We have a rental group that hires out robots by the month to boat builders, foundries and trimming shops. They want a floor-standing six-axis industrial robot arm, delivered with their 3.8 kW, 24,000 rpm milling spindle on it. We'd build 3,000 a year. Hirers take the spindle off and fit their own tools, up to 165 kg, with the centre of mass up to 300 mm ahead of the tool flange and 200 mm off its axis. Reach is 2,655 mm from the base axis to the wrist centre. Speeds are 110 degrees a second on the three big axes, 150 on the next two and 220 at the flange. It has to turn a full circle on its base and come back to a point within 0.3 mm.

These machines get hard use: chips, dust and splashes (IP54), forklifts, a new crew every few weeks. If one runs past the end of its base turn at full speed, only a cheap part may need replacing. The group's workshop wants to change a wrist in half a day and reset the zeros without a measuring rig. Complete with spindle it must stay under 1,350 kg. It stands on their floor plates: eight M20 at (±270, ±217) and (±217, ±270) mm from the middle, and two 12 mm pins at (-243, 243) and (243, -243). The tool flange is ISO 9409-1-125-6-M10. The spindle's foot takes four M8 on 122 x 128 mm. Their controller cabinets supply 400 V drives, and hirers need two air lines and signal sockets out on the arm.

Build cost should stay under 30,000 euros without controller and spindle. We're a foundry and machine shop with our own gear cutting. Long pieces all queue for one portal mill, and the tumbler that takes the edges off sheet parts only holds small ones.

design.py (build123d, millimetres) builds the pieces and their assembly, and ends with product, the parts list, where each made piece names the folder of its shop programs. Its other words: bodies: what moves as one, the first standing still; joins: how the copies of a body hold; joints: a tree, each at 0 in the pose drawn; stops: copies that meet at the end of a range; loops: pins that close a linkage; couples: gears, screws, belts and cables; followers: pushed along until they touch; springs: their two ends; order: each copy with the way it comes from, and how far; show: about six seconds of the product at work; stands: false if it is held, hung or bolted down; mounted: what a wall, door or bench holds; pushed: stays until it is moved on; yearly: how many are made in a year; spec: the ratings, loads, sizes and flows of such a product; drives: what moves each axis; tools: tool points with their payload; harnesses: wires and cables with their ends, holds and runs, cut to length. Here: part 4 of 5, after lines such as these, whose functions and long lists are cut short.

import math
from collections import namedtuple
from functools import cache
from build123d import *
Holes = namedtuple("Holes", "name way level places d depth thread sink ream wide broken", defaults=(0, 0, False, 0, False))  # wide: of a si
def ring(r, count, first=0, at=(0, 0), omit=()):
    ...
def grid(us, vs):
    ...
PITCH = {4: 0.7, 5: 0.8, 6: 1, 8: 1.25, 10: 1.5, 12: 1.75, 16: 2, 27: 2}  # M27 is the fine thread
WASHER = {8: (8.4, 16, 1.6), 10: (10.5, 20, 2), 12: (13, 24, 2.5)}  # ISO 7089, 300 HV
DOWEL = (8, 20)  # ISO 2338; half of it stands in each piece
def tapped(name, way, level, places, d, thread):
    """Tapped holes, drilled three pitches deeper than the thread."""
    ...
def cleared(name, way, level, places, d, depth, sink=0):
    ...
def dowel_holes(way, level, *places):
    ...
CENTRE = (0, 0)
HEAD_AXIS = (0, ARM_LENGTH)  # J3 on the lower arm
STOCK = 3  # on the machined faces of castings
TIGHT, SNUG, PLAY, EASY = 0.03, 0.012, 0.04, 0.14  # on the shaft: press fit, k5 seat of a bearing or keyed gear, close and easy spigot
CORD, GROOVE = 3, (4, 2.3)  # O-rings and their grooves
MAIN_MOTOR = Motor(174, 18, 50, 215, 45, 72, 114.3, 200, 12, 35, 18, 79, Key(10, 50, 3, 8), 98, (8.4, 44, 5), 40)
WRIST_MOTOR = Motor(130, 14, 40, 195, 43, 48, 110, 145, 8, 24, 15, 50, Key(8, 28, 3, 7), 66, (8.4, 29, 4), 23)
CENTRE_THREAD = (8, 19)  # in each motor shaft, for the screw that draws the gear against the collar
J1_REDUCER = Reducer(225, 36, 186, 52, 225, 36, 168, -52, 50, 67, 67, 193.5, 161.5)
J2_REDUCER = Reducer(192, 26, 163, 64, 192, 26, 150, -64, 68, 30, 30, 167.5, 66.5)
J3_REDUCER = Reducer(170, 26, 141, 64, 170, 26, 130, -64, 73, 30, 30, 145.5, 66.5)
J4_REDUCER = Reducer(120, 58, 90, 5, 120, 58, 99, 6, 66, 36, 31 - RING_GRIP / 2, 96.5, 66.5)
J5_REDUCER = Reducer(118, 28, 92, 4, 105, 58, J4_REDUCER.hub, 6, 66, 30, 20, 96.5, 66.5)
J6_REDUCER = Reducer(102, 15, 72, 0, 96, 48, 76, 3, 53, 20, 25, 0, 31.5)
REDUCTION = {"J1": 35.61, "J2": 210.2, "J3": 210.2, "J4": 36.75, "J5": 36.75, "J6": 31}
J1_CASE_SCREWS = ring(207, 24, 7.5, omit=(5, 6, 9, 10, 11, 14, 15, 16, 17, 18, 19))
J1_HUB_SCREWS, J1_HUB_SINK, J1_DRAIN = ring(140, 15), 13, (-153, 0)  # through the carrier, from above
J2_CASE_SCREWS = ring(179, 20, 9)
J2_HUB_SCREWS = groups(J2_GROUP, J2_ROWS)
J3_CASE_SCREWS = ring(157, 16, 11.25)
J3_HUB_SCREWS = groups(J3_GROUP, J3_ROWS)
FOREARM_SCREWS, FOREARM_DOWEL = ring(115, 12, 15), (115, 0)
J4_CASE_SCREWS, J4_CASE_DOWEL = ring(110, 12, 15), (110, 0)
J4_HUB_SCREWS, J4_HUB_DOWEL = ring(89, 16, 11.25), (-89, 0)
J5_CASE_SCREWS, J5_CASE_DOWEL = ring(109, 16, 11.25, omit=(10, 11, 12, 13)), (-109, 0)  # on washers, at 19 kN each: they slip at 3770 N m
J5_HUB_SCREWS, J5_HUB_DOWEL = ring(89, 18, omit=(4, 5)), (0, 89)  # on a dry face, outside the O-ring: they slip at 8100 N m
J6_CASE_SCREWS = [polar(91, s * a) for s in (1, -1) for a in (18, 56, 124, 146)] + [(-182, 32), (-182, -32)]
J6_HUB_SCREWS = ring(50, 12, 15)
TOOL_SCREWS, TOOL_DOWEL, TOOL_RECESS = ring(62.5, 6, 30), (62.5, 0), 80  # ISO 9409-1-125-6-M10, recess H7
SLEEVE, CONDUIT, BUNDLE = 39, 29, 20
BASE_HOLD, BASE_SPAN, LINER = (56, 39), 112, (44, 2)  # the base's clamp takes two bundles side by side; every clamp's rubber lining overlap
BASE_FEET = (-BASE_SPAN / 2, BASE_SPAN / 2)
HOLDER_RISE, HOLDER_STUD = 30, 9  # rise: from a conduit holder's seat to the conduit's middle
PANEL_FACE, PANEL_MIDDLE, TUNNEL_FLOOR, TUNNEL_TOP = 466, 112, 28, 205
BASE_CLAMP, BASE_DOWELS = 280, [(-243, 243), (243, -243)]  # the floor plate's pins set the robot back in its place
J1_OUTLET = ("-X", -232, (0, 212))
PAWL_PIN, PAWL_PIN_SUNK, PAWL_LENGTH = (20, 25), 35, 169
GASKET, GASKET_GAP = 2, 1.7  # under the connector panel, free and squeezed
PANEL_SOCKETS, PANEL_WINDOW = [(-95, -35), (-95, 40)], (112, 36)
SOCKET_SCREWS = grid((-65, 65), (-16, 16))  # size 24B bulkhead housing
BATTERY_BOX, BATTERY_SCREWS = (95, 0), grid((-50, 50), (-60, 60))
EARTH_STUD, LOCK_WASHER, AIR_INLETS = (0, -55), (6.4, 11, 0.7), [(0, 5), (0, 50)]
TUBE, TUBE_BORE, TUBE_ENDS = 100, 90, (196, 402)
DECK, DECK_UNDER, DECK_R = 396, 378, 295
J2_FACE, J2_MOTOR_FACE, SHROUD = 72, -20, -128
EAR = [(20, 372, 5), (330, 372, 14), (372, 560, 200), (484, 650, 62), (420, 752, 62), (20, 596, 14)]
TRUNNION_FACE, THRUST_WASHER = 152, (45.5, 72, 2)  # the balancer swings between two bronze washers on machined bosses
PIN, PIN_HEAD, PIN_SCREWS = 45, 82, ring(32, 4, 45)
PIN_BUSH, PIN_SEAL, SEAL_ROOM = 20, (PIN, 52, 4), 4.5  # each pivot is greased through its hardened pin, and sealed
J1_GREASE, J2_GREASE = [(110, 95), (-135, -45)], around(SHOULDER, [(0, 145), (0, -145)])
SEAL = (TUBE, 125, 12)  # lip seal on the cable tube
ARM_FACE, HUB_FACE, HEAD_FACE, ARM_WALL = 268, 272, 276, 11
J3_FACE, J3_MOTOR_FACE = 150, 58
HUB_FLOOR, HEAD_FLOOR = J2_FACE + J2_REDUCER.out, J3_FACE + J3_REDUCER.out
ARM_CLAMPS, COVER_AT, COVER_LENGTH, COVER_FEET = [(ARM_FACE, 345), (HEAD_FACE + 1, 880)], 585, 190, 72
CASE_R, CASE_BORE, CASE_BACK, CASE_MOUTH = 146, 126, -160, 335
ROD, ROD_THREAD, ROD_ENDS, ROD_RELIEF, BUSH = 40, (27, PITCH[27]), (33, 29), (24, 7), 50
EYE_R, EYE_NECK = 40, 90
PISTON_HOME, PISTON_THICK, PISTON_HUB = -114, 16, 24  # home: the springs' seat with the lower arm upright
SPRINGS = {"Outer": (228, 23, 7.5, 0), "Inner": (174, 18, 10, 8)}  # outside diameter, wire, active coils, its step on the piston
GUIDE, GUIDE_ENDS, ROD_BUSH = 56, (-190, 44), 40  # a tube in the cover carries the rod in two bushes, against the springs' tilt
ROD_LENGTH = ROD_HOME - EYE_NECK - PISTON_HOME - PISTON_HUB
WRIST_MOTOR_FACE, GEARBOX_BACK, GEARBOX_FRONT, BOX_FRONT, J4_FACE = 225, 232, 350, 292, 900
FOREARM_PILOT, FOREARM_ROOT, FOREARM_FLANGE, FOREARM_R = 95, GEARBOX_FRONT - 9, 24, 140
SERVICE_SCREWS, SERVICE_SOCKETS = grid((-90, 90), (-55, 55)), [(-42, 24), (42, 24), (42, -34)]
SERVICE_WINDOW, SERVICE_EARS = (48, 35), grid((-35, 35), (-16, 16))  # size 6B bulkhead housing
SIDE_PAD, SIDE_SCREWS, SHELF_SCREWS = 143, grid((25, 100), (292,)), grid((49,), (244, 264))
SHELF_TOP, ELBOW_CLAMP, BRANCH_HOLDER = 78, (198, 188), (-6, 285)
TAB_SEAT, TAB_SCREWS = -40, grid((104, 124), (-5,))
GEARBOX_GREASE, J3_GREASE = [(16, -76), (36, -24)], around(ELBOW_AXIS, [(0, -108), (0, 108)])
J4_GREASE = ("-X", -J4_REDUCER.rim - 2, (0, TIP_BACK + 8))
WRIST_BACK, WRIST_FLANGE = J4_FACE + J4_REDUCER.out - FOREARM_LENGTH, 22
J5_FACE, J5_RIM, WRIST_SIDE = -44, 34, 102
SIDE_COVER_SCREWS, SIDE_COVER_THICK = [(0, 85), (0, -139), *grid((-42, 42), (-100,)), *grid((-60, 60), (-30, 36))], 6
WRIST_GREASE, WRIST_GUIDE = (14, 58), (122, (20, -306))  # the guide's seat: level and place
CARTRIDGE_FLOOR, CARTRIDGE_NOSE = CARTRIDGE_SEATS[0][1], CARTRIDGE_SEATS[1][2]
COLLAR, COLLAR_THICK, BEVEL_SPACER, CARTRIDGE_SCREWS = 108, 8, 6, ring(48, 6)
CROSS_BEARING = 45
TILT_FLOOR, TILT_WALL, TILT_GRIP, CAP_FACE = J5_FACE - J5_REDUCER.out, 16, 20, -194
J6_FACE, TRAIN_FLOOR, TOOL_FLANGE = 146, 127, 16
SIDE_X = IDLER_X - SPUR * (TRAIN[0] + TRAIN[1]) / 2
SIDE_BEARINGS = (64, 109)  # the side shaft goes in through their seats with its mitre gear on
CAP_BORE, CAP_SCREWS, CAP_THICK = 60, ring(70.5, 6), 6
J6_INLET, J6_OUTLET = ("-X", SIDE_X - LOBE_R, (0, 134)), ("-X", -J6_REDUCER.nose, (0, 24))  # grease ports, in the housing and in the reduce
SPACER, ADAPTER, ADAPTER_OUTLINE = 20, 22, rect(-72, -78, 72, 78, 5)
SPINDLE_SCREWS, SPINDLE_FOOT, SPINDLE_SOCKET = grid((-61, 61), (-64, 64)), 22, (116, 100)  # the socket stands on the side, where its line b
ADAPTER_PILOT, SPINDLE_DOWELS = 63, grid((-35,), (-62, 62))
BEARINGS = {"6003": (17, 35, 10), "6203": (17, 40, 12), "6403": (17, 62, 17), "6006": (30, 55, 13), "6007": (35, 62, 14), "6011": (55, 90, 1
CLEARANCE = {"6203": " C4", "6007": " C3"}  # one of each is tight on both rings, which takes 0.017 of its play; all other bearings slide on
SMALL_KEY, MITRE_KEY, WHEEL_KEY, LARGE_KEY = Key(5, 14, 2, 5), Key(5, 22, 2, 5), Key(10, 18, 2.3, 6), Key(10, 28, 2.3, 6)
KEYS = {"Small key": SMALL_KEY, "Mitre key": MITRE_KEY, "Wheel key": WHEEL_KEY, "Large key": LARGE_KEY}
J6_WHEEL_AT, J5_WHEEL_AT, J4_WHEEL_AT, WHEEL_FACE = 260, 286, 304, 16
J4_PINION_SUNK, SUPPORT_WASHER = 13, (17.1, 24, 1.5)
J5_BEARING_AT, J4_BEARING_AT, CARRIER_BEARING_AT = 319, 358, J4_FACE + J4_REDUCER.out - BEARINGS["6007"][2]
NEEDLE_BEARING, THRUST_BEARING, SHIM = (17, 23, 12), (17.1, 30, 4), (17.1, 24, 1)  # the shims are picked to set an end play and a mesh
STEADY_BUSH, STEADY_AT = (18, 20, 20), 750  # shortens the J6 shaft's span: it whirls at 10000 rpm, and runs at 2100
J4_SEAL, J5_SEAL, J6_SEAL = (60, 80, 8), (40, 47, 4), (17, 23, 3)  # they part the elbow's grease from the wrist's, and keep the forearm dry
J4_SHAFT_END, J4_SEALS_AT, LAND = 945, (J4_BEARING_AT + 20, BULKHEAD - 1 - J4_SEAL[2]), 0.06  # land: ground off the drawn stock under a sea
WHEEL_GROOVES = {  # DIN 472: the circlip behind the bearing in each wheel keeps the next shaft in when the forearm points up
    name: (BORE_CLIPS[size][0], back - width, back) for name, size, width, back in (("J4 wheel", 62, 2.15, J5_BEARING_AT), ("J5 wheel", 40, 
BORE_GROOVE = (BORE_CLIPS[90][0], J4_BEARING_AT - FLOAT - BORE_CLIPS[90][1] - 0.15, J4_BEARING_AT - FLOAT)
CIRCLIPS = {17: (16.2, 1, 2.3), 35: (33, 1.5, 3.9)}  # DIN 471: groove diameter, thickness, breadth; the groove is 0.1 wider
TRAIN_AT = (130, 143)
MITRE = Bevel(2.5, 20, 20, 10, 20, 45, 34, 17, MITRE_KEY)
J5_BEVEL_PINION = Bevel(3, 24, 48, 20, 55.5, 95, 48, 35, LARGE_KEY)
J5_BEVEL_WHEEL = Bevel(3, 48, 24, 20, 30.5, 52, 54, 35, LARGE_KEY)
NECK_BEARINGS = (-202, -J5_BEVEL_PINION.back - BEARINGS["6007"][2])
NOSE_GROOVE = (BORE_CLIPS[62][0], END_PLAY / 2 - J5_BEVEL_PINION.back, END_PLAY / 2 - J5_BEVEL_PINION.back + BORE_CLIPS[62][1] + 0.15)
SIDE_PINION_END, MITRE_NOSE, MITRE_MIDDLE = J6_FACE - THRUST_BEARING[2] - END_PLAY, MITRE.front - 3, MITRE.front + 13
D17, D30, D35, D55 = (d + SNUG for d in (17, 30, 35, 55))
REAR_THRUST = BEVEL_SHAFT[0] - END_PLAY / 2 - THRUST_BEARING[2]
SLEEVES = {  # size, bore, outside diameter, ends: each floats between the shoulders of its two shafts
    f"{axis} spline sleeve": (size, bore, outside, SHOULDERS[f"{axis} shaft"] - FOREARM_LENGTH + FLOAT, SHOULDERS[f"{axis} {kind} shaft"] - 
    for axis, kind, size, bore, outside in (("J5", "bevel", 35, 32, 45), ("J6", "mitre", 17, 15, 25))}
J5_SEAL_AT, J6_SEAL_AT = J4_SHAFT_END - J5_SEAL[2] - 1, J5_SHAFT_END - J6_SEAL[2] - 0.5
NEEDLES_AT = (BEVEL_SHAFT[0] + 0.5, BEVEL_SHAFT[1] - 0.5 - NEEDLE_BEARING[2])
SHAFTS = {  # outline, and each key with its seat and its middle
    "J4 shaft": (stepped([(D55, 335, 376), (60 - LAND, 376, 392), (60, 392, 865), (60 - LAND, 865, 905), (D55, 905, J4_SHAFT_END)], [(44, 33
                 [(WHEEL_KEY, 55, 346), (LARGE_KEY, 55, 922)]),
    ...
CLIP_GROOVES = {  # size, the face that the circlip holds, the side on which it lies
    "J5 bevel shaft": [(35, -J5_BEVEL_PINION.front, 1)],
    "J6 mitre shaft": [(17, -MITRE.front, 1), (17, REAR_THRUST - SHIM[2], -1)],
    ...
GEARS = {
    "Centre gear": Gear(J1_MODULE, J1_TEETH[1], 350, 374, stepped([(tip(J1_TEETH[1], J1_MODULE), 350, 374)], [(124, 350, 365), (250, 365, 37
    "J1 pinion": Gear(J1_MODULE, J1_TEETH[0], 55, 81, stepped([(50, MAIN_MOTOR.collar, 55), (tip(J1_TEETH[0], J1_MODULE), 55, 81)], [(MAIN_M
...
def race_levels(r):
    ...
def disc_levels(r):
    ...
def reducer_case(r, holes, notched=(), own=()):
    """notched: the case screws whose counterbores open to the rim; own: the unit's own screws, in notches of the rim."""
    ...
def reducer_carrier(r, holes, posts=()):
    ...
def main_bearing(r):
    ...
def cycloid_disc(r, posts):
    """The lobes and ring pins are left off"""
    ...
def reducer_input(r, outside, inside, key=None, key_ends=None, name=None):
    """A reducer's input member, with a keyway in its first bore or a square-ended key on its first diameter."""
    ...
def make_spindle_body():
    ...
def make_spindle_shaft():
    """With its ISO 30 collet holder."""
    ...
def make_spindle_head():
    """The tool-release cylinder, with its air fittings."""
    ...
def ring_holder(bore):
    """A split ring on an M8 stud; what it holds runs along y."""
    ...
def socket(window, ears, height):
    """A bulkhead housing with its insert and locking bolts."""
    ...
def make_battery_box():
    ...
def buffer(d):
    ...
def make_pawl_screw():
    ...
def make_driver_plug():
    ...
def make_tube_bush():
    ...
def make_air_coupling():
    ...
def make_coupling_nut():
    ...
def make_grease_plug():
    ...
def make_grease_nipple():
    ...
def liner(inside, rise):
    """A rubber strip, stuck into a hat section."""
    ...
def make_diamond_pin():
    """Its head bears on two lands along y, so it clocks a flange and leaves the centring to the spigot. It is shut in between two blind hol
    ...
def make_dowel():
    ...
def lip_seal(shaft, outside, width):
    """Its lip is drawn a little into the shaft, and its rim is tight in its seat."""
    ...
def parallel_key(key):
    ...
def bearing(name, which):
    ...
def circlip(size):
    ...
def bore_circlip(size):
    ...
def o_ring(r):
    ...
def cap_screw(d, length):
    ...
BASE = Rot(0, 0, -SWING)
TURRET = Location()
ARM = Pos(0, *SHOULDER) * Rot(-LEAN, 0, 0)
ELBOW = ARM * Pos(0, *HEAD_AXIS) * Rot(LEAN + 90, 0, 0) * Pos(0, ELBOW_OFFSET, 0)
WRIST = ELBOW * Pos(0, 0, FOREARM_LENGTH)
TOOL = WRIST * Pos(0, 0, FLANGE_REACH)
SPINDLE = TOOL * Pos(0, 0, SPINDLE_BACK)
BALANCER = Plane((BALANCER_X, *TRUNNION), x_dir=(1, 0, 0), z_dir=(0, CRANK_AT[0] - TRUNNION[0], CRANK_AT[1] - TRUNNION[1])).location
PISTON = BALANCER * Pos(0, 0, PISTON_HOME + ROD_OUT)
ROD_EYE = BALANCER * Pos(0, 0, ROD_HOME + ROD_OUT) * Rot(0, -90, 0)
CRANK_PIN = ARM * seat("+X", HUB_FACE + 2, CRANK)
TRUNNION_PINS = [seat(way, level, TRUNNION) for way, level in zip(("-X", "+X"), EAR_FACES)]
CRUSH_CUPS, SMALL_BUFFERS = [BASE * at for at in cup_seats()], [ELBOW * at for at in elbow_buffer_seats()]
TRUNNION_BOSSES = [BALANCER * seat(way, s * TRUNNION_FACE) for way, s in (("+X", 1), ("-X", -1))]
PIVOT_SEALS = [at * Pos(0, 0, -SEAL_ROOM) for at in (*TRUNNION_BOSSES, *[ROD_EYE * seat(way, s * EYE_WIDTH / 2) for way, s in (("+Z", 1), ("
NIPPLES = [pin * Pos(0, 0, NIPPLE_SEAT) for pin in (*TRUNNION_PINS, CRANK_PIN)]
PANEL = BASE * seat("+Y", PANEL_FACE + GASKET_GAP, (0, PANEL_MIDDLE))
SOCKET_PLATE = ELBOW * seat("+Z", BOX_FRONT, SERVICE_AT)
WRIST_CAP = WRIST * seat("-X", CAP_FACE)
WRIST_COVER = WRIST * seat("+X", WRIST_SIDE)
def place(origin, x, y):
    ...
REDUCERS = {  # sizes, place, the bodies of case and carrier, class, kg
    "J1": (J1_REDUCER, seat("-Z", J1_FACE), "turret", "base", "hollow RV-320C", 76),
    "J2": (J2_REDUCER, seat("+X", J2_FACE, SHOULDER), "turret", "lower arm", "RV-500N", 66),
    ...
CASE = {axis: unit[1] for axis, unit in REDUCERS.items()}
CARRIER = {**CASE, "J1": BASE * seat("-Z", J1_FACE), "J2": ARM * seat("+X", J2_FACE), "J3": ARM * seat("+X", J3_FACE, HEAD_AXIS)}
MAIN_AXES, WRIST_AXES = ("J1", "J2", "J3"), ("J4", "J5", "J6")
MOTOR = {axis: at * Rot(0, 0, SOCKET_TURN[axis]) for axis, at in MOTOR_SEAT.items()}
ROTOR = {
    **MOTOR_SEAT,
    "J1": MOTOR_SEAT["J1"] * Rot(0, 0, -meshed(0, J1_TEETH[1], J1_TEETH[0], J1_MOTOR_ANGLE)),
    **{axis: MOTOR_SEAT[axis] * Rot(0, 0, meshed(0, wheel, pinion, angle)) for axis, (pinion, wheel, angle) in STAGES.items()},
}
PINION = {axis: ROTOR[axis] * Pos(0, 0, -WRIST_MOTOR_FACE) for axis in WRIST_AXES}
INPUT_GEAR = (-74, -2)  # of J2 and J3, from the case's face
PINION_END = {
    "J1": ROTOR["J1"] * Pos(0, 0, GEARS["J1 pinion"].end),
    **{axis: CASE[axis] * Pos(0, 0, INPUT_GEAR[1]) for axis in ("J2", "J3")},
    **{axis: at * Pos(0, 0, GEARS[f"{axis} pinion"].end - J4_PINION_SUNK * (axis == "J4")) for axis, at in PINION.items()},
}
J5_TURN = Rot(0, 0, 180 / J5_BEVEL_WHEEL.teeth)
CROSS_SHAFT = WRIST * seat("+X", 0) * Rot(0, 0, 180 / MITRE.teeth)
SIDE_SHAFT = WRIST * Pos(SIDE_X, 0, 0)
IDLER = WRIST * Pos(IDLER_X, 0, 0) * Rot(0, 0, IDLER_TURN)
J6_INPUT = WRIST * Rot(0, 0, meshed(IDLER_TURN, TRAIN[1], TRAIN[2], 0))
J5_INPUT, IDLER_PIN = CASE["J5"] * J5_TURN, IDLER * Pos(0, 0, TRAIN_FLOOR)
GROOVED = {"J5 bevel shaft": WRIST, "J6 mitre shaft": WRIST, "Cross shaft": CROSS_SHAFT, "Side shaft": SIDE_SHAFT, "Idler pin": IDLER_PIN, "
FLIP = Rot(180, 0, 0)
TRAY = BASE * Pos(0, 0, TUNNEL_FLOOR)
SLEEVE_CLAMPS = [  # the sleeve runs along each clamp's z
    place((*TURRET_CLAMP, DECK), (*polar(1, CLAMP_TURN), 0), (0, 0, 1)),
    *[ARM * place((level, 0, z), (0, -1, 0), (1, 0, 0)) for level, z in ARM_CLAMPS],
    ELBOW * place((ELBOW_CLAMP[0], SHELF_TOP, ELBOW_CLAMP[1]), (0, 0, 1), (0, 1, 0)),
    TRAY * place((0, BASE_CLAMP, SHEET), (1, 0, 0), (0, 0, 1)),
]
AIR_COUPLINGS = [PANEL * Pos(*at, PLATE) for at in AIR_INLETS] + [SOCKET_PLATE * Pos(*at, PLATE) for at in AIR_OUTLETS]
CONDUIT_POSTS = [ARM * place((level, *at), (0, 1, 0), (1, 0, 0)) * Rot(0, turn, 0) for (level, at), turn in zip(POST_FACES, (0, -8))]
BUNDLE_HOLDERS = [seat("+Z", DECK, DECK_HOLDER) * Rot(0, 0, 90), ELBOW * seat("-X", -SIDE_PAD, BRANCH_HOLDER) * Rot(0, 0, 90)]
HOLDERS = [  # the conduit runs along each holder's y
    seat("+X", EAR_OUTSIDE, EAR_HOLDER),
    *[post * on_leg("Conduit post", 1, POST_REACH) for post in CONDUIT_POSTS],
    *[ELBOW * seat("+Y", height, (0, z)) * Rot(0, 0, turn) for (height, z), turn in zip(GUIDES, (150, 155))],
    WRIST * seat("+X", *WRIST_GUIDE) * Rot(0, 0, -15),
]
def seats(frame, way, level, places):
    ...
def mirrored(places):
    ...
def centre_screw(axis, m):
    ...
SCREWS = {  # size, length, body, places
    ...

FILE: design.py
    "J5 case screw": (8, 50, "wrist", seats(WRIST, "+X", J5_FACE + J5_RIM + WASHER[8][2], J5_CASE_SCREWS)),
    "Side cover screw": (6, 16, "wrist", seats(WRIST_COVER, "+Z", SIDE_COVER_THICK, SIDE_COVER_SCREWS)),
    "J5 carrier screw": (10, 35, "tilt housing", seats(WRIST, "-X", TILT_FLOOR - TILT_GRIP, J5_HUB_SCREWS)),
    "Wrist cap screw": (5, 16, "tilt housing", seats(WRIST_CAP, "+Z", CAP_THICK, CAP_SCREWS)),
    "J6 case screw": (8, 25, "tilt housing", seats(CASE["J6"], "+Z", J6_REDUCER.flange - 1, J6_CASE_SCREWS)),
    "J6 carrier screw": (8, 20, "flange", seats(TOOL, "+Z", -8.5, J6_HUB_SCREWS)),
    "Tool screw": (10, 45, "flange", seats(SPINDLE, "+Z", -11, TOOL_SCREWS)),
    "J1 pinion screw": (8, 20, "J1 rotor", centre_screw("J1", MAIN_MOTOR)),
    "J2 pinion screw": (8, 30, "J2 rotor", centre_screw("J2", MAIN_MOTOR)),
    "J3 pinion screw": (8, 30, "J3 rotor", centre_screw("J3", MAIN_MOTOR)),
    "J4 pinion screw": (8, 50, "J4 rotor", centre_screw("J4", WRIST_MOTOR)),
    "J5 pinion screw": (8, 45, "J5 rotor", centre_screw("J5", WRIST_MOTOR)),
    "J6 pinion screw": (8, 20, "J6 rotor", centre_screw("J6", WRIST_MOTOR)),
    "Spindle screw": (8, 35, "flange", seats(SPINDLE, "+Z", SPINDLE_FOOT, SPINDLE_SCREWS)),
}
WASHERS = {"Forearm screw": "Forearm washer", "J4 case screw": "J4 case washer", "J4 carrier screw": "J4 carrier washer", "J5 case screw": "J5 case washer"}
DIAMOND_PINS = [  # what each is pressed into, and its place, with z out of that piece and x along the flange's radius
    ("Elbow housing-1", ELBOW * seat("+Z", GEARBOX_FRONT, FOREARM_DOWEL)), ("Forearm-1", ELBOW * seat("+Z", J4_FACE, J4_CASE_DOWEL)),
    ("Wrist body-1", WRIST * seat("-Z", WRIST_BACK, J4_HUB_DOWEL)), ("Tilt housing-1", WRIST * seat("+X", TILT_FLOOR, J5_HUB_DOWEL) * Rot(0, 0, 90)),
    ("Wrist body-1", WRIST * seat("-X", J5_FACE, J5_CASE_DOWEL)),
]
GREASE_PLUGS = [  # at the opposite ends of each grease room: J1, J2, J3, the elbow's gears, J4 with J5, and J6
    *[("turret", p) for p in seats(TURRET, "+Z", DECK, J1_GREASE) + seats(TURRET, "-X", J2_MOTOR_FACE + 2, J2_GREASE)],
    ("lower arm", ARM * seat("+X", HUB_FLOOR + 44)), ("lower arm", ARM * seat("+X", HEAD_FLOOR + 44, HEAD_AXIS)),
    *[("elbow", p) for p in seats(ELBOW, "-X", J3_MOTOR_FACE - STOCK, J3_GREASE) + seats(ELBOW, "-Z", GEARBOX_BACK, GEARBOX_GREASE)],
    ("wrist", WRIST_COVER * Pos(*WRIST_GREASE, SIDE_COVER_THICK)), ("tilt housing", WRIST_CAP * Pos(0, 0, CAP_THICK)), ("elbow", ELBOW * seat(*J4_GREASE)),
    ("tilt housing", WRIST * seat(*J6_INLET)), ("tilt housing", CASE["J6"] * seat(*J6_OUTLET)), ("base", BASE * seat(*J1_OUTLET)),
]
BEARING_SEATS = {  # each copy's place, what is in it, what is round it, and the ring that slides
    "6011": [(ELBOW * Pos(0, 0, J4_BEARING_AT), "J4 shaft-1", "Forearm-1", "outer")],
    "6007": [(ELBOW * Pos(0, 0, J5_BEARING_AT), "J5 shaft-1", "J4 wheel-1", None), (ELBOW * Pos(0, 0, CARRIER_BEARING_AT), "J5 shaft-1", "J4 reducer carrier-1", "inner"),
             *[(WRIST * Pos(0, 0, z), "J5 bevel shaft-1", "Bearing cartridge-1", "outer") for z in NECK_BEARINGS]],
    "6203": [(ELBOW * Pos(0, 0, J5_WHEEL_AT), "J6 shaft-1", "J5 wheel-1", None), (CROSS_SHAFT * Pos(0, 0, SIDE_X + MITRE.back), "Cross shaft-1", "J5 reducer carrier-1", "outer")],
    "6403": [(CROSS_SHAFT * Pos(0, 0, CROSS_BEARING), "Cross shaft-1", "Wrist body-1", "outer"), (SIDE_SHAFT * Pos(0, 0, SIDE_BEARINGS[1]), "Side shaft-1", "Tilt housing-1", "outer")],
    "6006": [(SIDE_SHAFT * Pos(0, 0, SIDE_BEARINGS[0]), "Side shaft-1", "Tilt housing-1", "outer")],
    "6003": [(IDLER * Pos(0, 0, TRAIN_AT[0]), "Idler pin-1", "Idler gear-1", "inner")],
}
SEAL_DEPTH, FOREARM_SEAL, CAP_SEAL = GROOVE[1] / 2, FOREARM_PILOT + CORD / 2, CAP_BORE + 1 + CORD / 2


def screws(name):
    d, length, _, places = SCREWS[name]
    return [at * cap_screw(d, length) for at in places]


def each(places, piece):
    return [at * piece for at in places]


def races(axis):
    return each([CASE[axis] * Pos(0, 0, z) for z in race_levels(REDUCERS[axis][0])], main_bearing(REDUCERS[axis][0]))


def discs(axis, posts=()):
    low, high = disc_levels(REDUCERS[axis][0])
    return each([CARRIER[axis] * Pos(0, 0, z) for z in (low, (low + high) / 2 + 0.25)], cycloid_disc(REDUCERS[axis][0], posts))


def keys(size):
    return each([GROOVED.get(name, ELBOW) * Pos(keyway_floor(key, d), 0, z) for name, (_, fitted) in SHAFTS.items() for key, d, z in fitted if key == size], parallel_key(size))


def bearings(name, which):
    return each([at for at, *_ in BEARING_SEATS[name]], bearing(name, which))


def washers(name):
    d, _, _, places = SCREWS[name]
    return each([at * Pos(0, 0, -WASHER[d][2]) for at in places], tube(*WASHER[d]))


def circlips(size):
    thick = CIRCLIPS[size][1]
    return [frame * Pos(0, 0, min(face, face + side * thick)) * circlip(size) for name, frame in GROOVED.items() for d, face, side in CLIP_GROOVES[name] if d == size]


if __name__ == "__main__":
    input_gear = ([(59, *INPUT_GEAR)], [(MAIN_MOTOR.shaft, *INPUT_GEAR)], MAIN_MOTOR.key)
    through_j1 = [cleared("carrier screws", "-Z", J1_REDUCER.start, J1_HUB_SCREWS, 16, 103, J1_HUB_SINK), Holes("grease drain", "+Z", J1_REDUCER.out, [J1_DRAIN], 8, 42)]
    main_motors, wrist_motors = ([MOTOR[axis] for axis in axes] for axes in (MAIN_AXES, WRIST_AXES))
    assembly = Compound(children=[
        BASE * make_base(),  # Base-1
        TURRET * make_turret(),  # Turret-1
        ARM * make_lower_arm(),  # Lower arm-1
        ELBOW * make_elbow_housing(),  # Elbow housing-1
        ELBOW * make_forearm(),  # Forearm-1
        WRIST * make_wrist_body(),  # Wrist body-1
        WRIST * make_tilt_housing(),  # Tilt housing-1
        WRIST_COVER * make_wrist_side_cover(),  # Wrist side cover-1
        WRIST_CAP * make_wrist_cap(),  # Wrist cap-1
        TOOL * make_tool_flange(),  # Tool flange-1
        BASE * make_cable_tube(),  # Cable tube-1
        *each([BASE * seat(way, level) for way, level in zip(("-Z", "+Z"), TUBE_ENDS)], make_tube_bush()),  # Tube bush
        *each(seats(BASE, "+Z", TUNNEL_TOP, grid(BASE_FEET, (BASE_CLAMP,))), make_driver_plug()),  # Driver plug
        PANEL * Pos(0, 0, -GASKET_GAP) * make_panel_gasket(),  # Panel gasket-1
        Pos(0, 0, DECK_UNDER) * tube(*SEAL),  # Lip seal-1
        PANEL * make_connector_panel(),  # Connector panel-1
        *each(seats(PANEL, "+Z", PLATE, PANEL_SOCKETS), socket(PANEL_WINDOW, SOCKET_SCREWS, 28)),  # Panel socket
        PANEL * Pos(*BATTERY_BOX, PLATE) * make_battery_box(),  # Battery box-1
        PANEL * seat("-Z", 0, EARTH_STUD) * tube(*LOCK_WASHER),  # Earth lock washer-1
        *each(AIR_COUPLINGS, make_air_coupling()),  # Air coupling
        *each([at * Pos(0, 0, -PLATE) for at in AIR_COUPLINGS], make_coupling_nut()),  # Coupling nut
        BASE * pawl_place() * make_stop_pawl(),  # Stop pawl-1
        BASE * pawl_place() * make_pawl_screw(),  # Pawl screw-1
        *each(CRUSH_CUPS, make_crush_cup()),  # Crush cup
        *each(SMALL_BUFFERS, buffer(40)),  # Small buffer
        *each([stop_seat(0), stop_seat(1)], buffer(54)),  # J2 buffer
        BALANCER * make_balancer_case(),  # Balancer case-1
        BALANCER * Pos(0, 0, CASE_MOUTH) * make_balancer_cover(),  # Balancer cover-1
        BALANCER * Pos(0, 0, CASE_MOUTH) * make_guide_tube(),  # Guide tube-1
        *each([BALANCER * Pos(0, 0, CASE_MOUTH + z) for z in (GUIDE_ENDS[1] - ROD_BUSH, GUIDE_ENDS[0])], tube(ROD + 0.04, ROD + 4 + TIGHT, ROD_BUSH)),  # Rod bush
        PISTON * make_piston(),  # Piston-1
        PISTON * make_outer_spring(),  # Outer spring-1
        PISTON * Pos(0, 0, SPRINGS["Inner"][3]) * make_inner_spring(),  # Inner spring-1
        PISTON * Pos(0, 0, PISTON_HUB) * make_balancer_rod(),  # Balancer rod-1
        ROD_EYE * make_rod_eye(),  # Rod eye-1
        *each([at * FLIP for at in PIVOT_SEALS], tube(PIN + 0.04, BUSH + TIGHT, PIN_BUSH)),  # Pin bush
        *each(PIVOT_SEALS, lip_seal(*PIN_SEAL)),  # Pin seal
        *each(TRUNNION_BOSSES, tube(*THRUST_WASHER)),  # Thrust washer
        CRANK_PIN * make_crank_pin(),  # Crank pin-1
        *each(TRUNNION_PINS, make_trunnion_pin()),  # Trunnion pin
        *each(NIPPLES, make_grease_nipple()),  # Grease nipple
        seat("-Y", EAR[0][0]) * make_balancer_guard(),  # Balancer guard-1
        CASE["J1"] * reducer_case(J1_REDUCER, [tapped("case screws", "-Z", 0, mirrored(J1_CASE_SCREWS), 16, 37)], own=ring(217, 24)),  # J1 reducer case-1
        CASE["J2"] * reducer_case(J2_REDUCER, [cleared("case screws", "+Z", 26, J2_CASE_SCREWS, 12, 26, 13)], J2_CASE_SCREWS),  # J2 reducer case-1
        CASE["J3"] * reducer_case(J3_REDUCER, [cleared("case screws", "+Z", 26, J3_CASE_SCREWS, 12, 26, 13)], J3_CASE_SCREWS),  # J3 reducer case-1
        CASE["J4"] * reducer_case(J4_REDUCER, [tapped("case screws", "-Z", 0, J4_CASE_SCREWS, 8, 20), dowel_holes("-Z", 0, J4_CASE_DOWEL)], own=ring(113, 18)),  # J4 reducer case-1
        CASE["J5"] * reducer_case(J5_REDUCER, [tapped("case screws", "-Z", 0, mirrored(J5_CASE_SCREWS), 8, 19), dowel_holes("-Z", 0, J5_CASE_DOWEL)]),  # J5 reducer case-1
        CASE["J6"] * reducer_case(J6_REDUCER, [cleared("case screws", "+Z", 48, J6_CASE_SCREWS, 8, 48, 34), tapped("grease port", *J6_OUTLET[:2], J6_OUTLET[2:], 8, 17)]),  # J6 reducer case-1
        CARRIER["J1"] * reducer_carrier(J1_REDUCER, through_j1, J1_HUB_SCREWS),  # J1 reducer carrier-1
        CARRIER["J2"] * reducer_carrier(J2_REDUCER, [tapped("carrier screws", "+Z", J2_REDUCER.out, J2_HUB_SCREWS, 16, 27)]),  # J2 reducer carrier-1
        CARRIER["J3"] * reducer_carrier(J3_REDUCER, [tapped("carrier screws", "+Z", J3_REDUCER.out, J3_HUB_SCREWS, 12, 25)]),  # J3 reducer carrier-1
        CARRIER["J4"] * reducer_carrier(J4_REDUCER, [tapped("carrier screws", "+Z", J4_REDUCER.out, J4_HUB_SCREWS, 10, 18), dowel_holes("+Z", J4_REDUCER.out, J4_HUB_DOWEL)]),  # J4 reducer carrier-1
        CARRIER["J5"] * reducer_carrier(J5_REDUCER, [tapped("carrier screws", "+Z", J5_REDUCER.out, mirrored(J5_HUB_SCREWS), 10, 18), dowel_holes("+Z", J5_REDUCER.out, *mirrored([J5_HUB_DOWEL]))]),  # J5 reducer carrier-1
        CARRIER["J6"] * reducer_carrier(J6_REDUCER, [tapped("carrier screws", "+Z", J6_REDUCER.out, J6_HUB_SCREWS, 8, 14.5)]),  # J6 reducer carrier-1
        CASE["J1"] * reducer_input(J1_REDUCER, [(124 - PLAY, -76, -68), (170, -68, -56), (133, -56, 10)], [(106, -76, 10)]),  # J1 input gear-1
        CASE["J2"] * reducer_input(J2_REDUCER, *input_gear),  # J2 input gear-1
        CASE["J3"] * reducer_input(J3_REDUCER, *input_gear),  # J3 input gear-1
        CASE["J4"] * reducer_input(J4_REDUCER, [(71, 5, 50)], [(55 + PLAY, 5, 50)], LARGE_KEY),  # J4 input gear-1
        J5_INPUT * reducer_input(J5_REDUCER, [(D35, -17, 8), (59, 8, 52)], [(22, -17, 52)], LARGE_KEY, (-12, 8), "J5 input gear"),  # J5 input gear-1
        J6_INPUT * Pos(0, 0, J6_FACE) * reducer_input(J6_REDUCER, [(D35, -17.5, -3), (39, -3, 38)], [], LARGE_KEY, (-16, -3)),  # J6 input gear-1
        *races("J1"),  # J1 main bearing
        *discs("J1", J1_HUB_SCREWS),  # J1 cycloid disc
        *races("J2"),  # J2 main bearing
        *discs("J2"),  # J2 cycloid disc
        *races("J3"),  # J3 main bearing
        *discs("J3"),  # J3 cycloid disc
        *races("J4"),  # J4 main bearing
        *discs("J4"),  # J4 cycloid disc
        *races("J5"),  # J5 main bearing
        *discs("J5"),  # J5 cycloid disc
        *races("J6"),  # J6 main bearing
        *discs("J6"),  # J6 cycloid disc
        *each(main_motors, motor_housing(MAIN_MOTOR)),  # Main motor housing
        *each(main_motors, motor_stator(MAIN_MOTOR)),  # Main motor stator
        *each([ROTOR[axis] for axis in MAIN_AXES], motor_rotor(MAIN_MOTOR)),  # Main motor rotor
        *each(main_motors, motor_brake(MAIN_MOTOR)),  # Main motor brake
        *each(main_motors, motor_encoder(MAIN_MOTOR)),  # Main motor encoder
        *each(main_motors, encoder_cap(MAIN_MOTOR)),  # Main motor cap
        *each(wrist_motors, motor_housing(WRIST_MOTOR)),  # Wrist motor housing
        *each(wrist_motors, motor_stator(WRIST_MOTOR)),  # Wrist motor stator
        *each([ROTOR[axis] for axis in WRIST_AXES], motor_rotor(WRIST_MOTOR)),  # Wrist motor rotor
        *each(wrist_motors, motor_brake(WRIST_MOTOR)),  # Wrist motor brake
        *each(wrist_motors, motor_encoder(WRIST_MOTOR)),  # Wrist motor encoder
        *each(wrist_motors, encoder_cap(WRIST_MOTOR)),  # Wrist motor cap
        TURRET * make_centre_gear(),  # Centre gear-1
        ROTOR["J1"] * make_j1_pinion(),  # J1 pinion-1
        PINION["J4"] * make_j4_pinion(),  # J4 pinion-1
        PINION["J5"] * make_j5_pinion(),  # J5 pinion-1
        PINION["J6"] * make_j6_pinion(),  # J6 pinion-1
        ELBOW * make_j4_wheel(),  # J4 wheel-1
        ELBOW * make_j5_wheel(),  # J5 wheel-1
        ELBOW * make_j6_wheel(),  # J6 wheel-1
        ELBOW * make_j4_shaft(),  # J4 shaft-1
        ELBOW * make_j5_shaft(),  # J5 shaft-1
        ELBOW * make_j6_shaft(),  # J6 shaft-1
        WRIST * make_j5_spline_sleeve(),  # J5 spline sleeve-1
        WRIST * make_j6_spline_sleeve(),  # J6 spline sleeve-1
        WRIST * make_j5_bevel_shaft(),  # J5 bevel shaft-1
        WRIST * make_j6_mitre_shaft(),  # J6 mitre shaft-1
        CROSS_SHAFT * make_cross_shaft(),  # Cross shaft-1
        SIDE_SHAFT * make_side_shaft(),  # Side shaft-1
        SIDE_SHAFT * make_side_pinion(),  # Side pinion-1
        IDLER * make_idler_gear(),  # Idler gear-1
        IDLER_PIN * make_idler_pin(),  # Idler pin-1
        J6_INPUT * make_j6_input_wheel(),  # J6 input wheel-1
        WRIST * bevel_gear(J5_BEVEL_PINION),  # J5 bevel pinion-1
        WRIST * seat("-X", 0) * J5_TURN * FLIP * bevel_gear(J5_BEVEL_WHEEL),  # J5 bevel wheel-1
        *each([WRIST, CROSS_SHAFT * FLIP, CROSS_SHAFT * Pos(0, 0, SIDE_X) * FLIP, SIDE_SHAFT * FLIP], bevel_gear(MITRE)),  # Mitre gear
        *keys(LARGE_KEY),  # Large key
        *keys(WHEEL_KEY),  # Wheel key
        *keys(MITRE_KEY),  # Mitre key
        *keys(SMALL_KEY),  # Small key
        *each([PINION_END[axis] for axis in MAIN_AXES], tube(*MAIN_MOTOR.washer)),  # Main motor end washer
        *each([PINION_END[axis] for axis in WRIST_AXES], tube(*WRIST_MOTOR.washer)),  # Wrist motor end washer
        *circlips(17),  # Small circlip
        *circlips(35),  # Large circlip

        ELBOW * Pos(0, 0, BORE_GROOVE[1]) * bore_circlip(90),  # Bore circlip-1
        WRIST * Pos(0, 0, NOSE_GROOVE[1]) * bore_circlip(62),  # Cartridge circlip-1
        ELBOW * Pos(0, 0, WHEEL_GROOVES["J4 wheel"][1]) * bore_circlip(62),  # J4 wheel circlip-1
        ELBOW * Pos(0, 0, WHEEL_GROOVES["J5 wheel"][1]) * bore_circlip(40),  # J5 wheel circlip-1
        *each([WRIST * seat("-Z", REAR_THRUST), SIDE_SHAFT * Pos(0, 0, MITRE.back)], tube(*SHIM)),  # Mitre shim
        ELBOW * seat("-Z", J5_WHEEL_AT) * tube(*SUPPORT_WASHER),  # Support washer-1
        *each([WRIST * seat("-Z", -MITRE.back), WRIST * Pos(0, 0, REAR_THRUST), SIDE_SHAFT * Pos(0, 0, SIDE_PINION_END)], tube(*THRUST_BEARING)),  # Thrust bearing
        WRIST * Pos(0, 0, CARTRIDGE_FLOOR - BEVEL_SPACER) * make_bevel_spacer(),  # Bevel spacer-1
        WRIST * make_bearing_cartridge(),  # Bearing cartridge-1
        CROSS_SHAFT * Pos(0, 0, CROSS_BEARING + BEARINGS["6403"][2]) * make_bearing_spacer(),  # Bearing spacer-1
        *bearings("6011", "inner"),  # Bearing 6011 inner ring
        *bearings("6011", "outer"),  # Bearing 6011 outer ring
        *bearings("6007", "inner"),  # Bearing 6007 inner ring
        *bearings("6007", "outer"),  # Bearing 6007 outer ring
        *bearings("6203", "inner"),  # Bearing 6203 inner ring
        *bearings("6203", "outer"),  # Bearing 6203 outer ring
        *bearings("6403", "inner"),  # Bearing 6403 inner ring
        *bearings("6403", "outer"),  # Bearing 6403 outer ring
        *bearings("6006", "inner"),  # Bearing 6006 inner ring
        *bearings("6006", "outer"),  # Bearing 6006 outer ring
        *bearings("6003", "inner"),  # Bearing 6003 inner ring
        *bearings("6003", "outer"),  # Bearing 6003 outer ring
        *each([WRIST * Pos(0, 0, z) for z in NEEDLES_AT], tube(D17 + PLAY, NEEDLE_BEARING[1] + TIGHT, NEEDLE_BEARING[2])),  # Needle bearing
        ELBOW * Pos(0, 0, STEADY_AT) * tube(STEADY_BUSH[0] + 0.02, STEADY_BUSH[1] + TIGHT, STEADY_BUSH[2]),  # Steady bush-1
        *each([ELBOW * Pos(0, 0, z) for z in J4_SEALS_AT], lip_seal(*J4_SEAL)),  # J4 shaft seal
        ELBOW * Pos(0, 0, J5_SEAL_AT) * lip_seal(*J5_SEAL),  # J5 shaft seal-1
        ELBOW * Pos(0, 0, J6_SEAL_AT) * lip_seal(*J6_SEAL),  # J6 shaft seal-1
        *each([at * Pos(0, 0, -DOWEL[1] / 2) for _, at in DIAMOND_PINS], make_diamond_pin()),  # Diamond pin
        *each(seats(SPINDLE, "+Z", -DOWEL[1] / 2, SPINDLE_DOWELS), make_dowel()),  # Dowel
        *washers("Forearm screw"),  # Forearm washer
        *washers("J4 case screw"),  # J4 case washer
        *washers("J4 carrier screw"),  # J4 carrier washer
        *washers("J5 case screw"),  # J5 case washer
        *each([at * Pos(0, 0, -SEAL_DEPTH) for at in main_motors], o_ring(motor_seal(MAIN_MOTOR))),  # Main motor O-ring
        *each([at * Pos(0, 0, -SEAL_DEPTH) for at in wrist_motors], o_ring(motor_seal(WRIST_MOTOR))),  # Wrist motor O-ring
        CASE["J1"] * Pos(0, 0, SEAL_DEPTH) * o_ring(J1_REDUCER.case_seal),  # J1 case O-ring-1
        CASE["J2"] * Pos(0, 0, SEAL_DEPTH) * o_ring(J2_REDUCER.case_seal),  # J2 case O-ring-1
        CASE["J3"] * Pos(0, 0, SEAL_DEPTH) * o_ring(J3_REDUCER.case_seal),  # J3 case O-ring-1
        *each([CASE[axis] * Pos(0, 0, SEAL_DEPTH) for axis in ("J4", "J5")], o_ring(J4_REDUCER.case_seal)),  # Wrist case O-ring
        CASE["J1"] * Pos(0, 0, J1_REDUCER.out - SEAL_DEPTH) * o_ring(J1_REDUCER.hub_seal),  # J1 carrier O-ring-1
        *each([CASE[axis] * Pos(0, 0, REDUCERS[axis][0].out - SEAL_DEPTH) for axis in ("J2", "J3", "J4", "J5")], o_ring(J2_REDUCER.hub_seal)),  # Carrier O-ring
        ELBOW * Pos(0, 0, GEARBOX_FRONT - SEAL_DEPTH) * o_ring(FOREARM_SEAL),  # Forearm O-ring-1
        WRIST_CAP * Pos(0, 0, -SEAL_DEPTH) * o_ring(CAP_SEAL),  # Wrist cap O-ring-1
        CASE["J6"] * Pos(0, 0, J6_REDUCER.out - SEAL_DEPTH) * o_ring(J6_REDUCER.hub_seal),  # Tool flange O-ring-1
        *each([at for _, at in GREASE_PLUGS], make_grease_plug()),  # Grease plug
        TRAY * place((0, TRAY_AT, TRAY_ROOM[1] + SHEET), (1, 0, 0), (0, 0, -1)) * make_cable_tray(),  # Cable tray-1
        *each(SLEEVE_CLAMPS[:4], make_sleeve_clamp()),  # Sleeve clamp
        *each(SLEEVE_CLAMPS[:4], liner(SLEEVE, SLEEVE)),  # Sleeve clamp liner
        SLEEVE_CLAMPS[4] * make_base_clamp(),  # Base clamp-1
        SLEEVE_CLAMPS[4] * liner(*BASE_HOLD),  # Base clamp liner-1
        ARM * place((ARM_FACE, 0, COVER_AT), (0, -1, 0), (1, 0, 0)) * make_cable_cover(),  # Cable cover-1
        *each(CONDUIT_POSTS, make_conduit_post()),  # Conduit post
        *each(HOLDERS, ring_holder(CONDUIT)),  # Conduit holder
        *each(BUNDLE_HOLDERS, ring_holder(BUNDLE)),  # Bundle holder
        ELBOW * place((SIDE_PAD, 62.5, SIDE_SCREWS[0][1]), (0, 0, 1), (1, 0, 0)) * make_elbow_guard(),  # Elbow guard-1
        ELBOW * place((SIDE_PAD, SHELF_SCREWS[0][0], ELBOW_CLAMP[1] + 14), (0, 1, 0), (1, 0, 0)) * make_clamp_shelf(),  # Clamp shelf-1
        ELBOW * place((106, TAB_SEAT, TAB_SCREWS[0][1]), (0, 0, -1), (0, 1, 0)) * make_encoder_guard(),  # Encoder guard-1
        SOCKET_PLATE * make_socket_plate(),  # Socket plate-1
        *each(seats(SOCKET_PLATE, "+Z", PLATE, SERVICE_SOCKETS), socket(SERVICE_WINDOW, SERVICE_EARS, 30)),  # Service socket
        TOOL * make_tool_spacer(),  # Tool spacer-1
        TOOL * Pos(*TOOL_DOWEL, -12) * tube(0, 10, 50),  # Tool dowel-1
        TOOL * Pos(0, 0, SPACER) * make_spindle_adapter(),  # Spindle adapter-1
        SPINDLE * make_spindle_body(),  # Spindle body-1
        SPINDLE * make_spindle_head(),  # Spindle head-1
        SPINDLE * make_spindle_shaft(),  # Spindle shaft-1
        *screws("J1 carrier screw"),  # J1 carrier screw
        *screws("Panel screw"),  # Panel screw
        *screws("Panel socket screw"),  # Panel socket screw
        *screws("Earth screw"),  # Earth screw
        *screws("Base clamp screw"),  # Base clamp screw
        *screws("Crush cup screw"),  # Crush cup screw
        *screws("Centre gear screw"),  # Centre gear screw
        *screws("J1 case screw"),  # J1 case screw
        *screws("J1 motor screw"),  # J1 motor screw
        *screws("J2 case screw"),  # J2 case screw
        *screws("J2 motor screw"),  # J2 motor screw
        *screws("Trunnion screw"),  # Trunnion screw
        *screws("Balancer cover screw"),  # Balancer cover screw
        *screws("Turret clamp screw"),  # Turret clamp screw
        *screws("Balancer guard screw"),  # Balancer guard screw
        *screws("J2 carrier screw"),  # J2 carrier screw
        *screws("J3 carrier screw"),  # J3 carrier screw
        *screws("Crank pin screw"),  # Crank pin screw
        *screws("Arm clamp screw"),  # Arm clamp screw
        *screws("Cable cover screw"),  # Cable cover screw
        *screws("Post screw"),  # Post screw
        *screws("J3 case screw"),  # J3 case screw
        *screws("J3 motor screw"),  # J3 motor screw
        *screws("Wrist motor screw"),  # Wrist motor screw
        *screws("Forearm screw"),  # Forearm screw
        *screws("J4 case screw"),  # J4 case screw
        *screws("Socket plate screw"),  # Socket plate screw
        *screws("Service socket screw"),  # Service socket screw
        *screws("Elbow bracket screw"),  # Elbow bracket screw
        *screws("Encoder guard screw"),  # Encoder guard screw
        *screws("Elbow clamp screw"),  # Elbow clamp screw
        *screws("J4 carrier screw"),  # J4 carrier screw
        *screws("Cartridge screw"),  # Cartridge screw
        *screws("J5 case screw"),  # J5 case screw
        *screws("Side cover screw"),  # Side cover screw
        *screws("J5 carrier screw"),  # J5 carrier screw
        *screws("Wrist cap screw"),  # Wrist cap screw
        *screws("J6 case screw"),  # J6 case screw
        *screws("J6 carrier screw"),  # J6 carrier screw
        *screws("Tool screw"),  # Tool screw
        *screws("J1 pinion screw"),  # J1 pinion screw
        *screws("J2 pinion screw"),  # J2 pinion screw
        *screws("J3 pinion screw"),  # J3 pinion screw
        *screws("J4 pinion screw"),  # J4 pinion screw
        *screws("J5 pinion screw"),  # J5 pinion screw
        *screws("J6 pinion screw"),  # J6 pinion screw
        *screws("Spindle screw"),  # Spindle screw
    ])


# ---- The product
YELLOW, GREY, BLACK = "#f4d321 paint", "#4c4d50 paint", "blackened steel"
IRON, ALLOY, GEAR_STEEL, TOUGH, STEEL, PLATE_STEEL = "ductile iron", "aluminium A356", "case-hardening steel 16MnCr5", "alloy steel 42CrMo4", "steel C45", "mild steel S235"
MADE = {
    "Base": ("cast iron", GREY),
    **dict.fromkeys(["Turret", "Lower arm", "Tilt housing", "Balancer case", "Balancer cover"], (IRON, YELLOW)),
    **dict.fromkeys(["Elbow housing", "Forearm", "Wrist body"], (ALLOY, YELLOW)),  # the foundry also ages them to T6
    **dict.fromkeys(GEARS, (GEAR_STEEL, "steel")),  # the maker also grinds the flanks
    **dict.fromkeys([*SHAFTS, *SLEEVES, "Idler pin"], (TOUGH, "steel")),
    "J6 mitre shaft": (GEAR_STEEL, "steel"),  # the needles run on it
    **dict.fromkeys(["Crank pin", "Trunnion pin", "Tool flange", "Rod eye", "Stop pawl"], (TOUGH, BLACK)),
    **dict.fromkeys(["Cable tube", "Piston", "Guide tube", "Bearing cartridge", "Bearing spacer", "Bevel spacer"], (STEEL, "steel")),
    **dict.fromkeys(["Outer spring", "Inner spring"], ("spring steel", BLACK)),
    **dict.fromkeys([*STRIPS, *PLATES], (PLATE_STEEL, YELLOW)),
    **dict.fromkeys(["Connector panel", "Crush cup"], (PLATE_STEEL, GREY)),
    "Conduit post": (PLATE_STEEL, "black paint"),
    "Balancer rod": (TOUGH, "chrome"),
    "Wrist cap": ("aluminium 6061-T6", YELLOW),
    "Tool spacer": ("aluminium 6061-T6", "black anodised aluminium"),
    "Spindle adapter": ("aluminium 6061-T6", "aluminium"),
    "Panel gasket": ("rubber NBR", "black rubber"),
}


def bought(name, finish, material, grams, threads=()):
    return {"bought": name, "finish": finish, "material": material, "grams": round(grams, 1), **({"threads": list(threads)} if threads else {})}


def threads(d, start, end, places=(CENTRE,), male=False, pitch=None):
    return [{"male": male, "d": d, "pitch": pitch or PITCH[d], "from": [*at, start], "to": [*at, end]} for at in places]


def copies(name, *numbers):
    return [f"{name}-{k}" for k in numbers or range(1, len(SCREWS[name][3]) + 1)]


def point(frame, *at):
    return [round(v, 3) for v in (frame * Pos(*at)).position]


def direction(frame, *way):
    return [round(v, 6) for v in (frame * Pos(*way)).position - frame.position]


pieces = {name: {"folder": name.lower().replace(" ", "_"), "material": material, "finish": finish} for name, (material, finish) in MADE.items()}
pieces["Balancer rod"]["threads"] = [t for ends in ((-7, -40), (ROD_LENGTH + 7, ROD_LENGTH + 36)) for t in threads(ROD_THREAD[0], *ends, male=True, pitch=ROD_THREAD[1])]
pieces["Piston"]["threads"] = threads(ROD_THREAD[0], PISTON_HUB, -PISTON_THICK, pitch=ROD_THREAD[1])
pieces["Rod eye"]["threads"] = [{"male": False, "d": ROD_THREAD[0], "pitch": ROD_THREAD[1], "from": [-EYE_NECK, 0, 0], "to": [40 - EYE_NECK, 0, 0]}]
# Screws are class 12.9. They, the studs and the rod's threads go in with thread lock, which also seals the holes that open into grease.
# Those that bear on aluminium get six tenths of the full torque: 140 MPa under the washers.
pieces.update({name: {"bought": f"ISO4762 M{d}x{length}"} for name, (d, length, *_) in SCREWS.items()})
pieces.update({washer: {"bought": f"ISO7089 M{SCREWS[screw][0]}"} for screw, washer in WASHERS.items()})
pieces.update({name: bought(f"parallel key DIN 6885 A {k.width}x{k.height}x{k.length}", "steel", "steel", 0.007 * k.width * k.height * k.length) for name, k in KEYS.items()})
for name, size, grams in (("J4 shaft", J4_SEAL, 30), ("J5 shaft", J5_SEAL, 3.3), ("J6 shaft", J6_SEAL, 1.3), ("Pin", PIN_SEAL, 3.8)):
    pieces[f"{name} seal"] = bought("radial lip seal NBR {} x {} x {}".format(*size), "black rubber", "rubber NBR", grams)
for name in ("Side cover screw", "J5 case screw", "J5 case washer", "Wrist cap screw"):
    pieces[name]["finish"] = YELLOW
REDUCER_THREADS = {  # in the case, and in the carrier
    "J1": (threads(16, 0, 36, mirrored(J1_CASE_SCREWS)), (16, 0, ())),
    "J2": ((), (16, 27, J2_HUB_SCREWS)),
    "J3": ((), (12, 25, J3_HUB_SCREWS)),
    "J4": (threads(8, 0, 20, J4_CASE_SCREWS), (10, 18, J4_HUB_SCREWS)),
    "J5": (threads(8, 0, 19, mirrored(J5_CASE_SCREWS)), (10, 18, mirrored(J5_HUB_SCREWS))),
    "J6": ([{**threads(8, 0, 0)[0], "from": point(seat(*J6_OUTLET), 0, 0, 0), "to": point(seat(*J6_OUTLET), 0, 0, -17)}], (8, 14.5, J6_HUB_SCREWS)),
}
INPUT_GRAMS = {"J1": 4100, "J2": 980, "J3": 980, "J4": 560, "J5": 820, "J6": 400}
for axis, (size, _, _, _, kind, kg) in REDUCERS.items():
    unit = f"cycloidal reducer, {kind} class, ratio {REDUCTION[axis]}, with angular-contact main bearings and lip seal"
    in_case, (d, deep, places) = REDUCER_THREADS[axis]
    share = 0.25 if axis in ("J2", "J3", "J5") else 0.42  # of the mass, in the case
    pieces[f"{axis} reducer case"] = bought(unit, BLACK, "steel", kg * 1000 * share, in_case)
    pieces[f"{axis} reducer carrier"] = bought(unit, BLACK, "steel", kg * 1000 * (0.79 - share), threads(d, size.out, size.out - deep, places))
    pieces[f"{axis} cycloid disc"] = bought(unit, "steel", "steel", kg * 85)
    pieces[f"{axis} main bearing"] = bought(unit, "steel", "steel", 2.3 * size.hub)
    pieces[f"{axis} input gear"] = bought(unit, "steel", "steel", INPUT_GRAMS[axis], threads(8, -68, -56, CENTRE_GEAR_SCREWS) if axis == "J1" else ())
MOTOR_PARTS = {"housing": ("black paint", "aluminium", 0.22), "stator": ("copper", "steel", 0.42), "brake": ("steel", "steel", 0.13),
               "encoder": ("dark grey plastic", "aluminium", 0.012), "cap": ("#b3171d plastic", "PA6-GF30", 0.01), "rotor": ("steel", "steel", 0.208)}
for size, motor, unit, kg in (("Main", MAIN_MOTOR, "AC servo motor 400 V 5.5 kW, 4000 rpm at most, 30 N m at 18 A, 100 N m peak, with 35 N m spring brake 90 V and absolute encoder", 27),
                              ("Wrist", WRIST_MOTOR, "AC servo motor 400 V 2.5 kW, 4000 rpm at most, 12 N m at 7.3 A, 35 N m peak, with 12 N m spring brake 90 V and absolute encoder", 12.5)):
    pieces.update({f"{size} motor {name}": bought(unit, finish, material, kg * 1000 * share) for name, (finish, material, share) in MOTOR_PARTS.items()})
    pieces[f"{size} motor rotor"]["threads"] = threads(CENTRE_THREAD[0], motor.reach, motor.reach - CENTRE_THREAD[1])
    pieces[f"{size} motor end washer"] = bought("shaft end washer {} x {} x {}, hardened".format(*motor.washer), "steel", "steel", 0.006 * motor.washer[1] ** 2 * motor.washer[2])
for name, grams in (("6003", 0), ("6203", 65), ("6403", 270), ("6006", 116), ("6007", 150), ("6011", 380)):
    for which, share in (("inner", 0.25), ("outer", 0.75)):
        pieces[f"Bearing {name} {which} ring"] = bought("deep-groove ball bearing {}, {} x {} x {}".format(name + CLEARANCE.get(name, ""), *BEARINGS[name]), "steel", "steel", grams * share) if grams else {"bought": f"BEARING {name}"}
for name, r in (("Main motor", motor_seal(MAIN_MOTOR)), ("Wrist motor", motor_seal(WRIST_MOTOR)), ("J1 case", J1_REDUCER.case_seal), ("J2 case", J2_REDUCER.case_seal),
                ("J3 case", J3_REDUCER.case_seal), ("Wrist case", J4_REDUCER.case_seal), ("J1 carrier", J1_REDUCER.hub_seal), ("Carrier", J2_REDUCER.hub_seal),
                ("Forearm", FOREARM_SEAL), ("Wrist cap", CAP_SEAL), ("Tool flange", J6_REDUCER.hub_seal)):
    pieces[f"{name} O-ring"] = {"bought": f"ORING {2 * r - CORD:g}x{CORD}"}
SPINDLE_UNIT = "electric milling spindle motor 380 V 3.8 kW 24000 rpm, air cooled, ISO 30 with collet holder"
pieces.update({
    "Spindle body": bought(SPINDLE_UNIT, "#4b4954 paint", "aluminium", 10000),
    "Spindle head": bought(SPINDLE_UNIT, "aluminium", "aluminium", 400),
    "Spindle shaft": bought(SPINDLE_UNIT, "steel", "steel", 2700),
    "J5 bevel pinion": bought("stock bevel gear, module 3, 24 teeth, hardened and ground, bored to order for a light press fit on 35, with keyway 10", "steel", "steel", 520),
    "J5 bevel wheel": bought("stock bevel gear, module 3, 48 teeth, hardened and ground, bored to order for a light press fit on 35, with keyway 10", "steel", "steel", 1400),
    "Mitre gear": bought("stock mitre gear, module 2.5, 20 teeth, hardened and ground, bored to order for a light press fit on 17, with keyway 5", "steel", "steel", 170),
    "Mitre shim": bought("shim ring DIN 988 17 x 24, picked from 0.1 to 2 thick", "steel", "steel", 1.7),
    "Support washer": bought("support washer DIN 988 S 17 x 24 x 1.5, hardened", "steel", "spring steel", 2.6),
    **{name: {**bought("circlip DIN 472 62 x 2", BLACK, "spring steel", 12), "flexible": True} for name in ("Cartridge circlip", "J4 wheel circlip")},
    "J5 wheel circlip": {**bought("circlip DIN 472 40 x 1.75", BLACK, "spring steel", 4.7), "flexible": True},
    "Bore circlip": {**bought("circlip for a bore, light series without lugs, 90 x 1.2", BLACK, "spring steel", 12), "flexible": True},
    "Small circlip": {**bought("circlip DIN 471 17 x 1", BLACK, "spring steel", 0.8), "flexible": True},
    "Large circlip": {**bought("circlip DIN 471 35 x 1.5", BLACK, "spring steel", 4), "flexible": True},
    "Thrust bearing": bought("needle thrust bearing AXK 1730 between two race washers AS 1730, 17 x 30 x 4", "steel", "steel", 12),
    "Needle bearing": bought("drawn-cup needle roller bearing HK 1712, 17 x 23 x 12", "steel", "steel", 12),
    "Steady bush": bought("wrapped plain bush, bronze and PTFE, 18 x 20 x 20", "bronze", "bronze", 9),
    "Pin bush": bought("wrapped bronze bush CuSn8 with grease pockets, 45 x 50 x 20", "bronze", "bronze", 62),
    "Thrust washer": bought("thrust washer CuSn8, {} x {} x {}".format(*THRUST_WASHER), "bronze", "bronze", 43),
    "Grease nipple": bought("cone grease nipple DIN 71412 A, M10", "zinc steel", "steel", 7, threads(10, 0, -5.5, male=True)),
    **{f"{name} clamp liner": bought("self-adhesive rubber strip NBR {} x {}, cut to length".format(*LINER), "black rubber", "rubber NBR", grams) for name, grams in (("Sleeve", 14), ("Base", 16))},
    "Rod bush": bought("wrapped plain bush, bronze and PTFE, 40 x 44 x 40", "bronze", "bronze", 82),
    "Lip seal": bought("radial lip seal NBR 100 x 125 x 12", "black rubber", "rubber NBR", 85),
    "J2 buffer": bought("rubber buffer 54 x 15 with M10 stud", "black rubber", "rubber NR", 70, threads(10, 0, -15, male=True)),
    "Small buffer": bought("polyurethane buffer 40 x 15 with M10 stud", "black rubber", "rubber PU", 45, threads(10, 0, -15, male=True)),
    "Pawl screw": bought("shoulder screw ISO 7379 20 x 60, M16", BLACK, "steel", 250, threads(16, -PAWL_PIN_SUNK, -PAWL_PIN_SUNK - 22, male=True)),
    "Driver plug": bought("screw plug M16 with collar and hexagon socket", "zinc steel", "steel", 23, threads(16, 0, -12, male=True)),
    "Tube bush": bought("bell-mouth cable bush for a tube of bore 90", "black plastic", "PA6", 85),
    "Air coupling": bought("air coupling M16 with hose barb 8", "zinc steel", "steel", 85, threads(16, 0, -14, male=True)),
    "Earth lock washer": bought("serrated lock washer DIN 6798 A 6.4", "zinc steel", "steel", 0.4),
    "Coupling nut": bought("thin hexagon nut M16", "zinc steel", "steel", 19, threads(16, 0, -8)),
    "Grease plug": bought("sealing plug M8 for a grease port", "zinc steel", "steel", 7, threads(8, 0, -7, male=True)),
    "Conduit holder": bought("conduit clamp for size 23 conduit, with M8 stud", "black plastic", "PA6-GF30", 65, threads(8, 0, -HOLDER_STUD, male=True)),
    "Bundle holder": bought(f"rubber-lined cable clamp {BUNDLE}, with M8 stud", "black plastic", "PA6-GF30", 70, threads(8, 0, -HOLDER_STUD, male=True)),
    "Panel socket": bought("heavy-duty bulkhead socket IP65, size 24B, with flange gasket and potting shell; inserts: modules of 40 A and 16 A 690 V for power, 108 x 10 A 250 V for signals", "grey paint", "aluminium", 290),
    "Service socket": bought("heavy-duty bulkhead socket IP65, size 6B, with flange gasket and potting shell, for the user's tool signals", "#55524e paint", "aluminium", 120),
    "Battery box": bought("battery box IP65 with lid, flange gasket, 0.5 A fuse and four alkaline D cells, 6 V, for the encoders", "black plastic", "ABS", 720),
    "Tool dowel": {"bought": "ISO2338 10x50"},
    "Dowel": {"bought": "ISO2338 {}x{}".format(*DOWEL)},
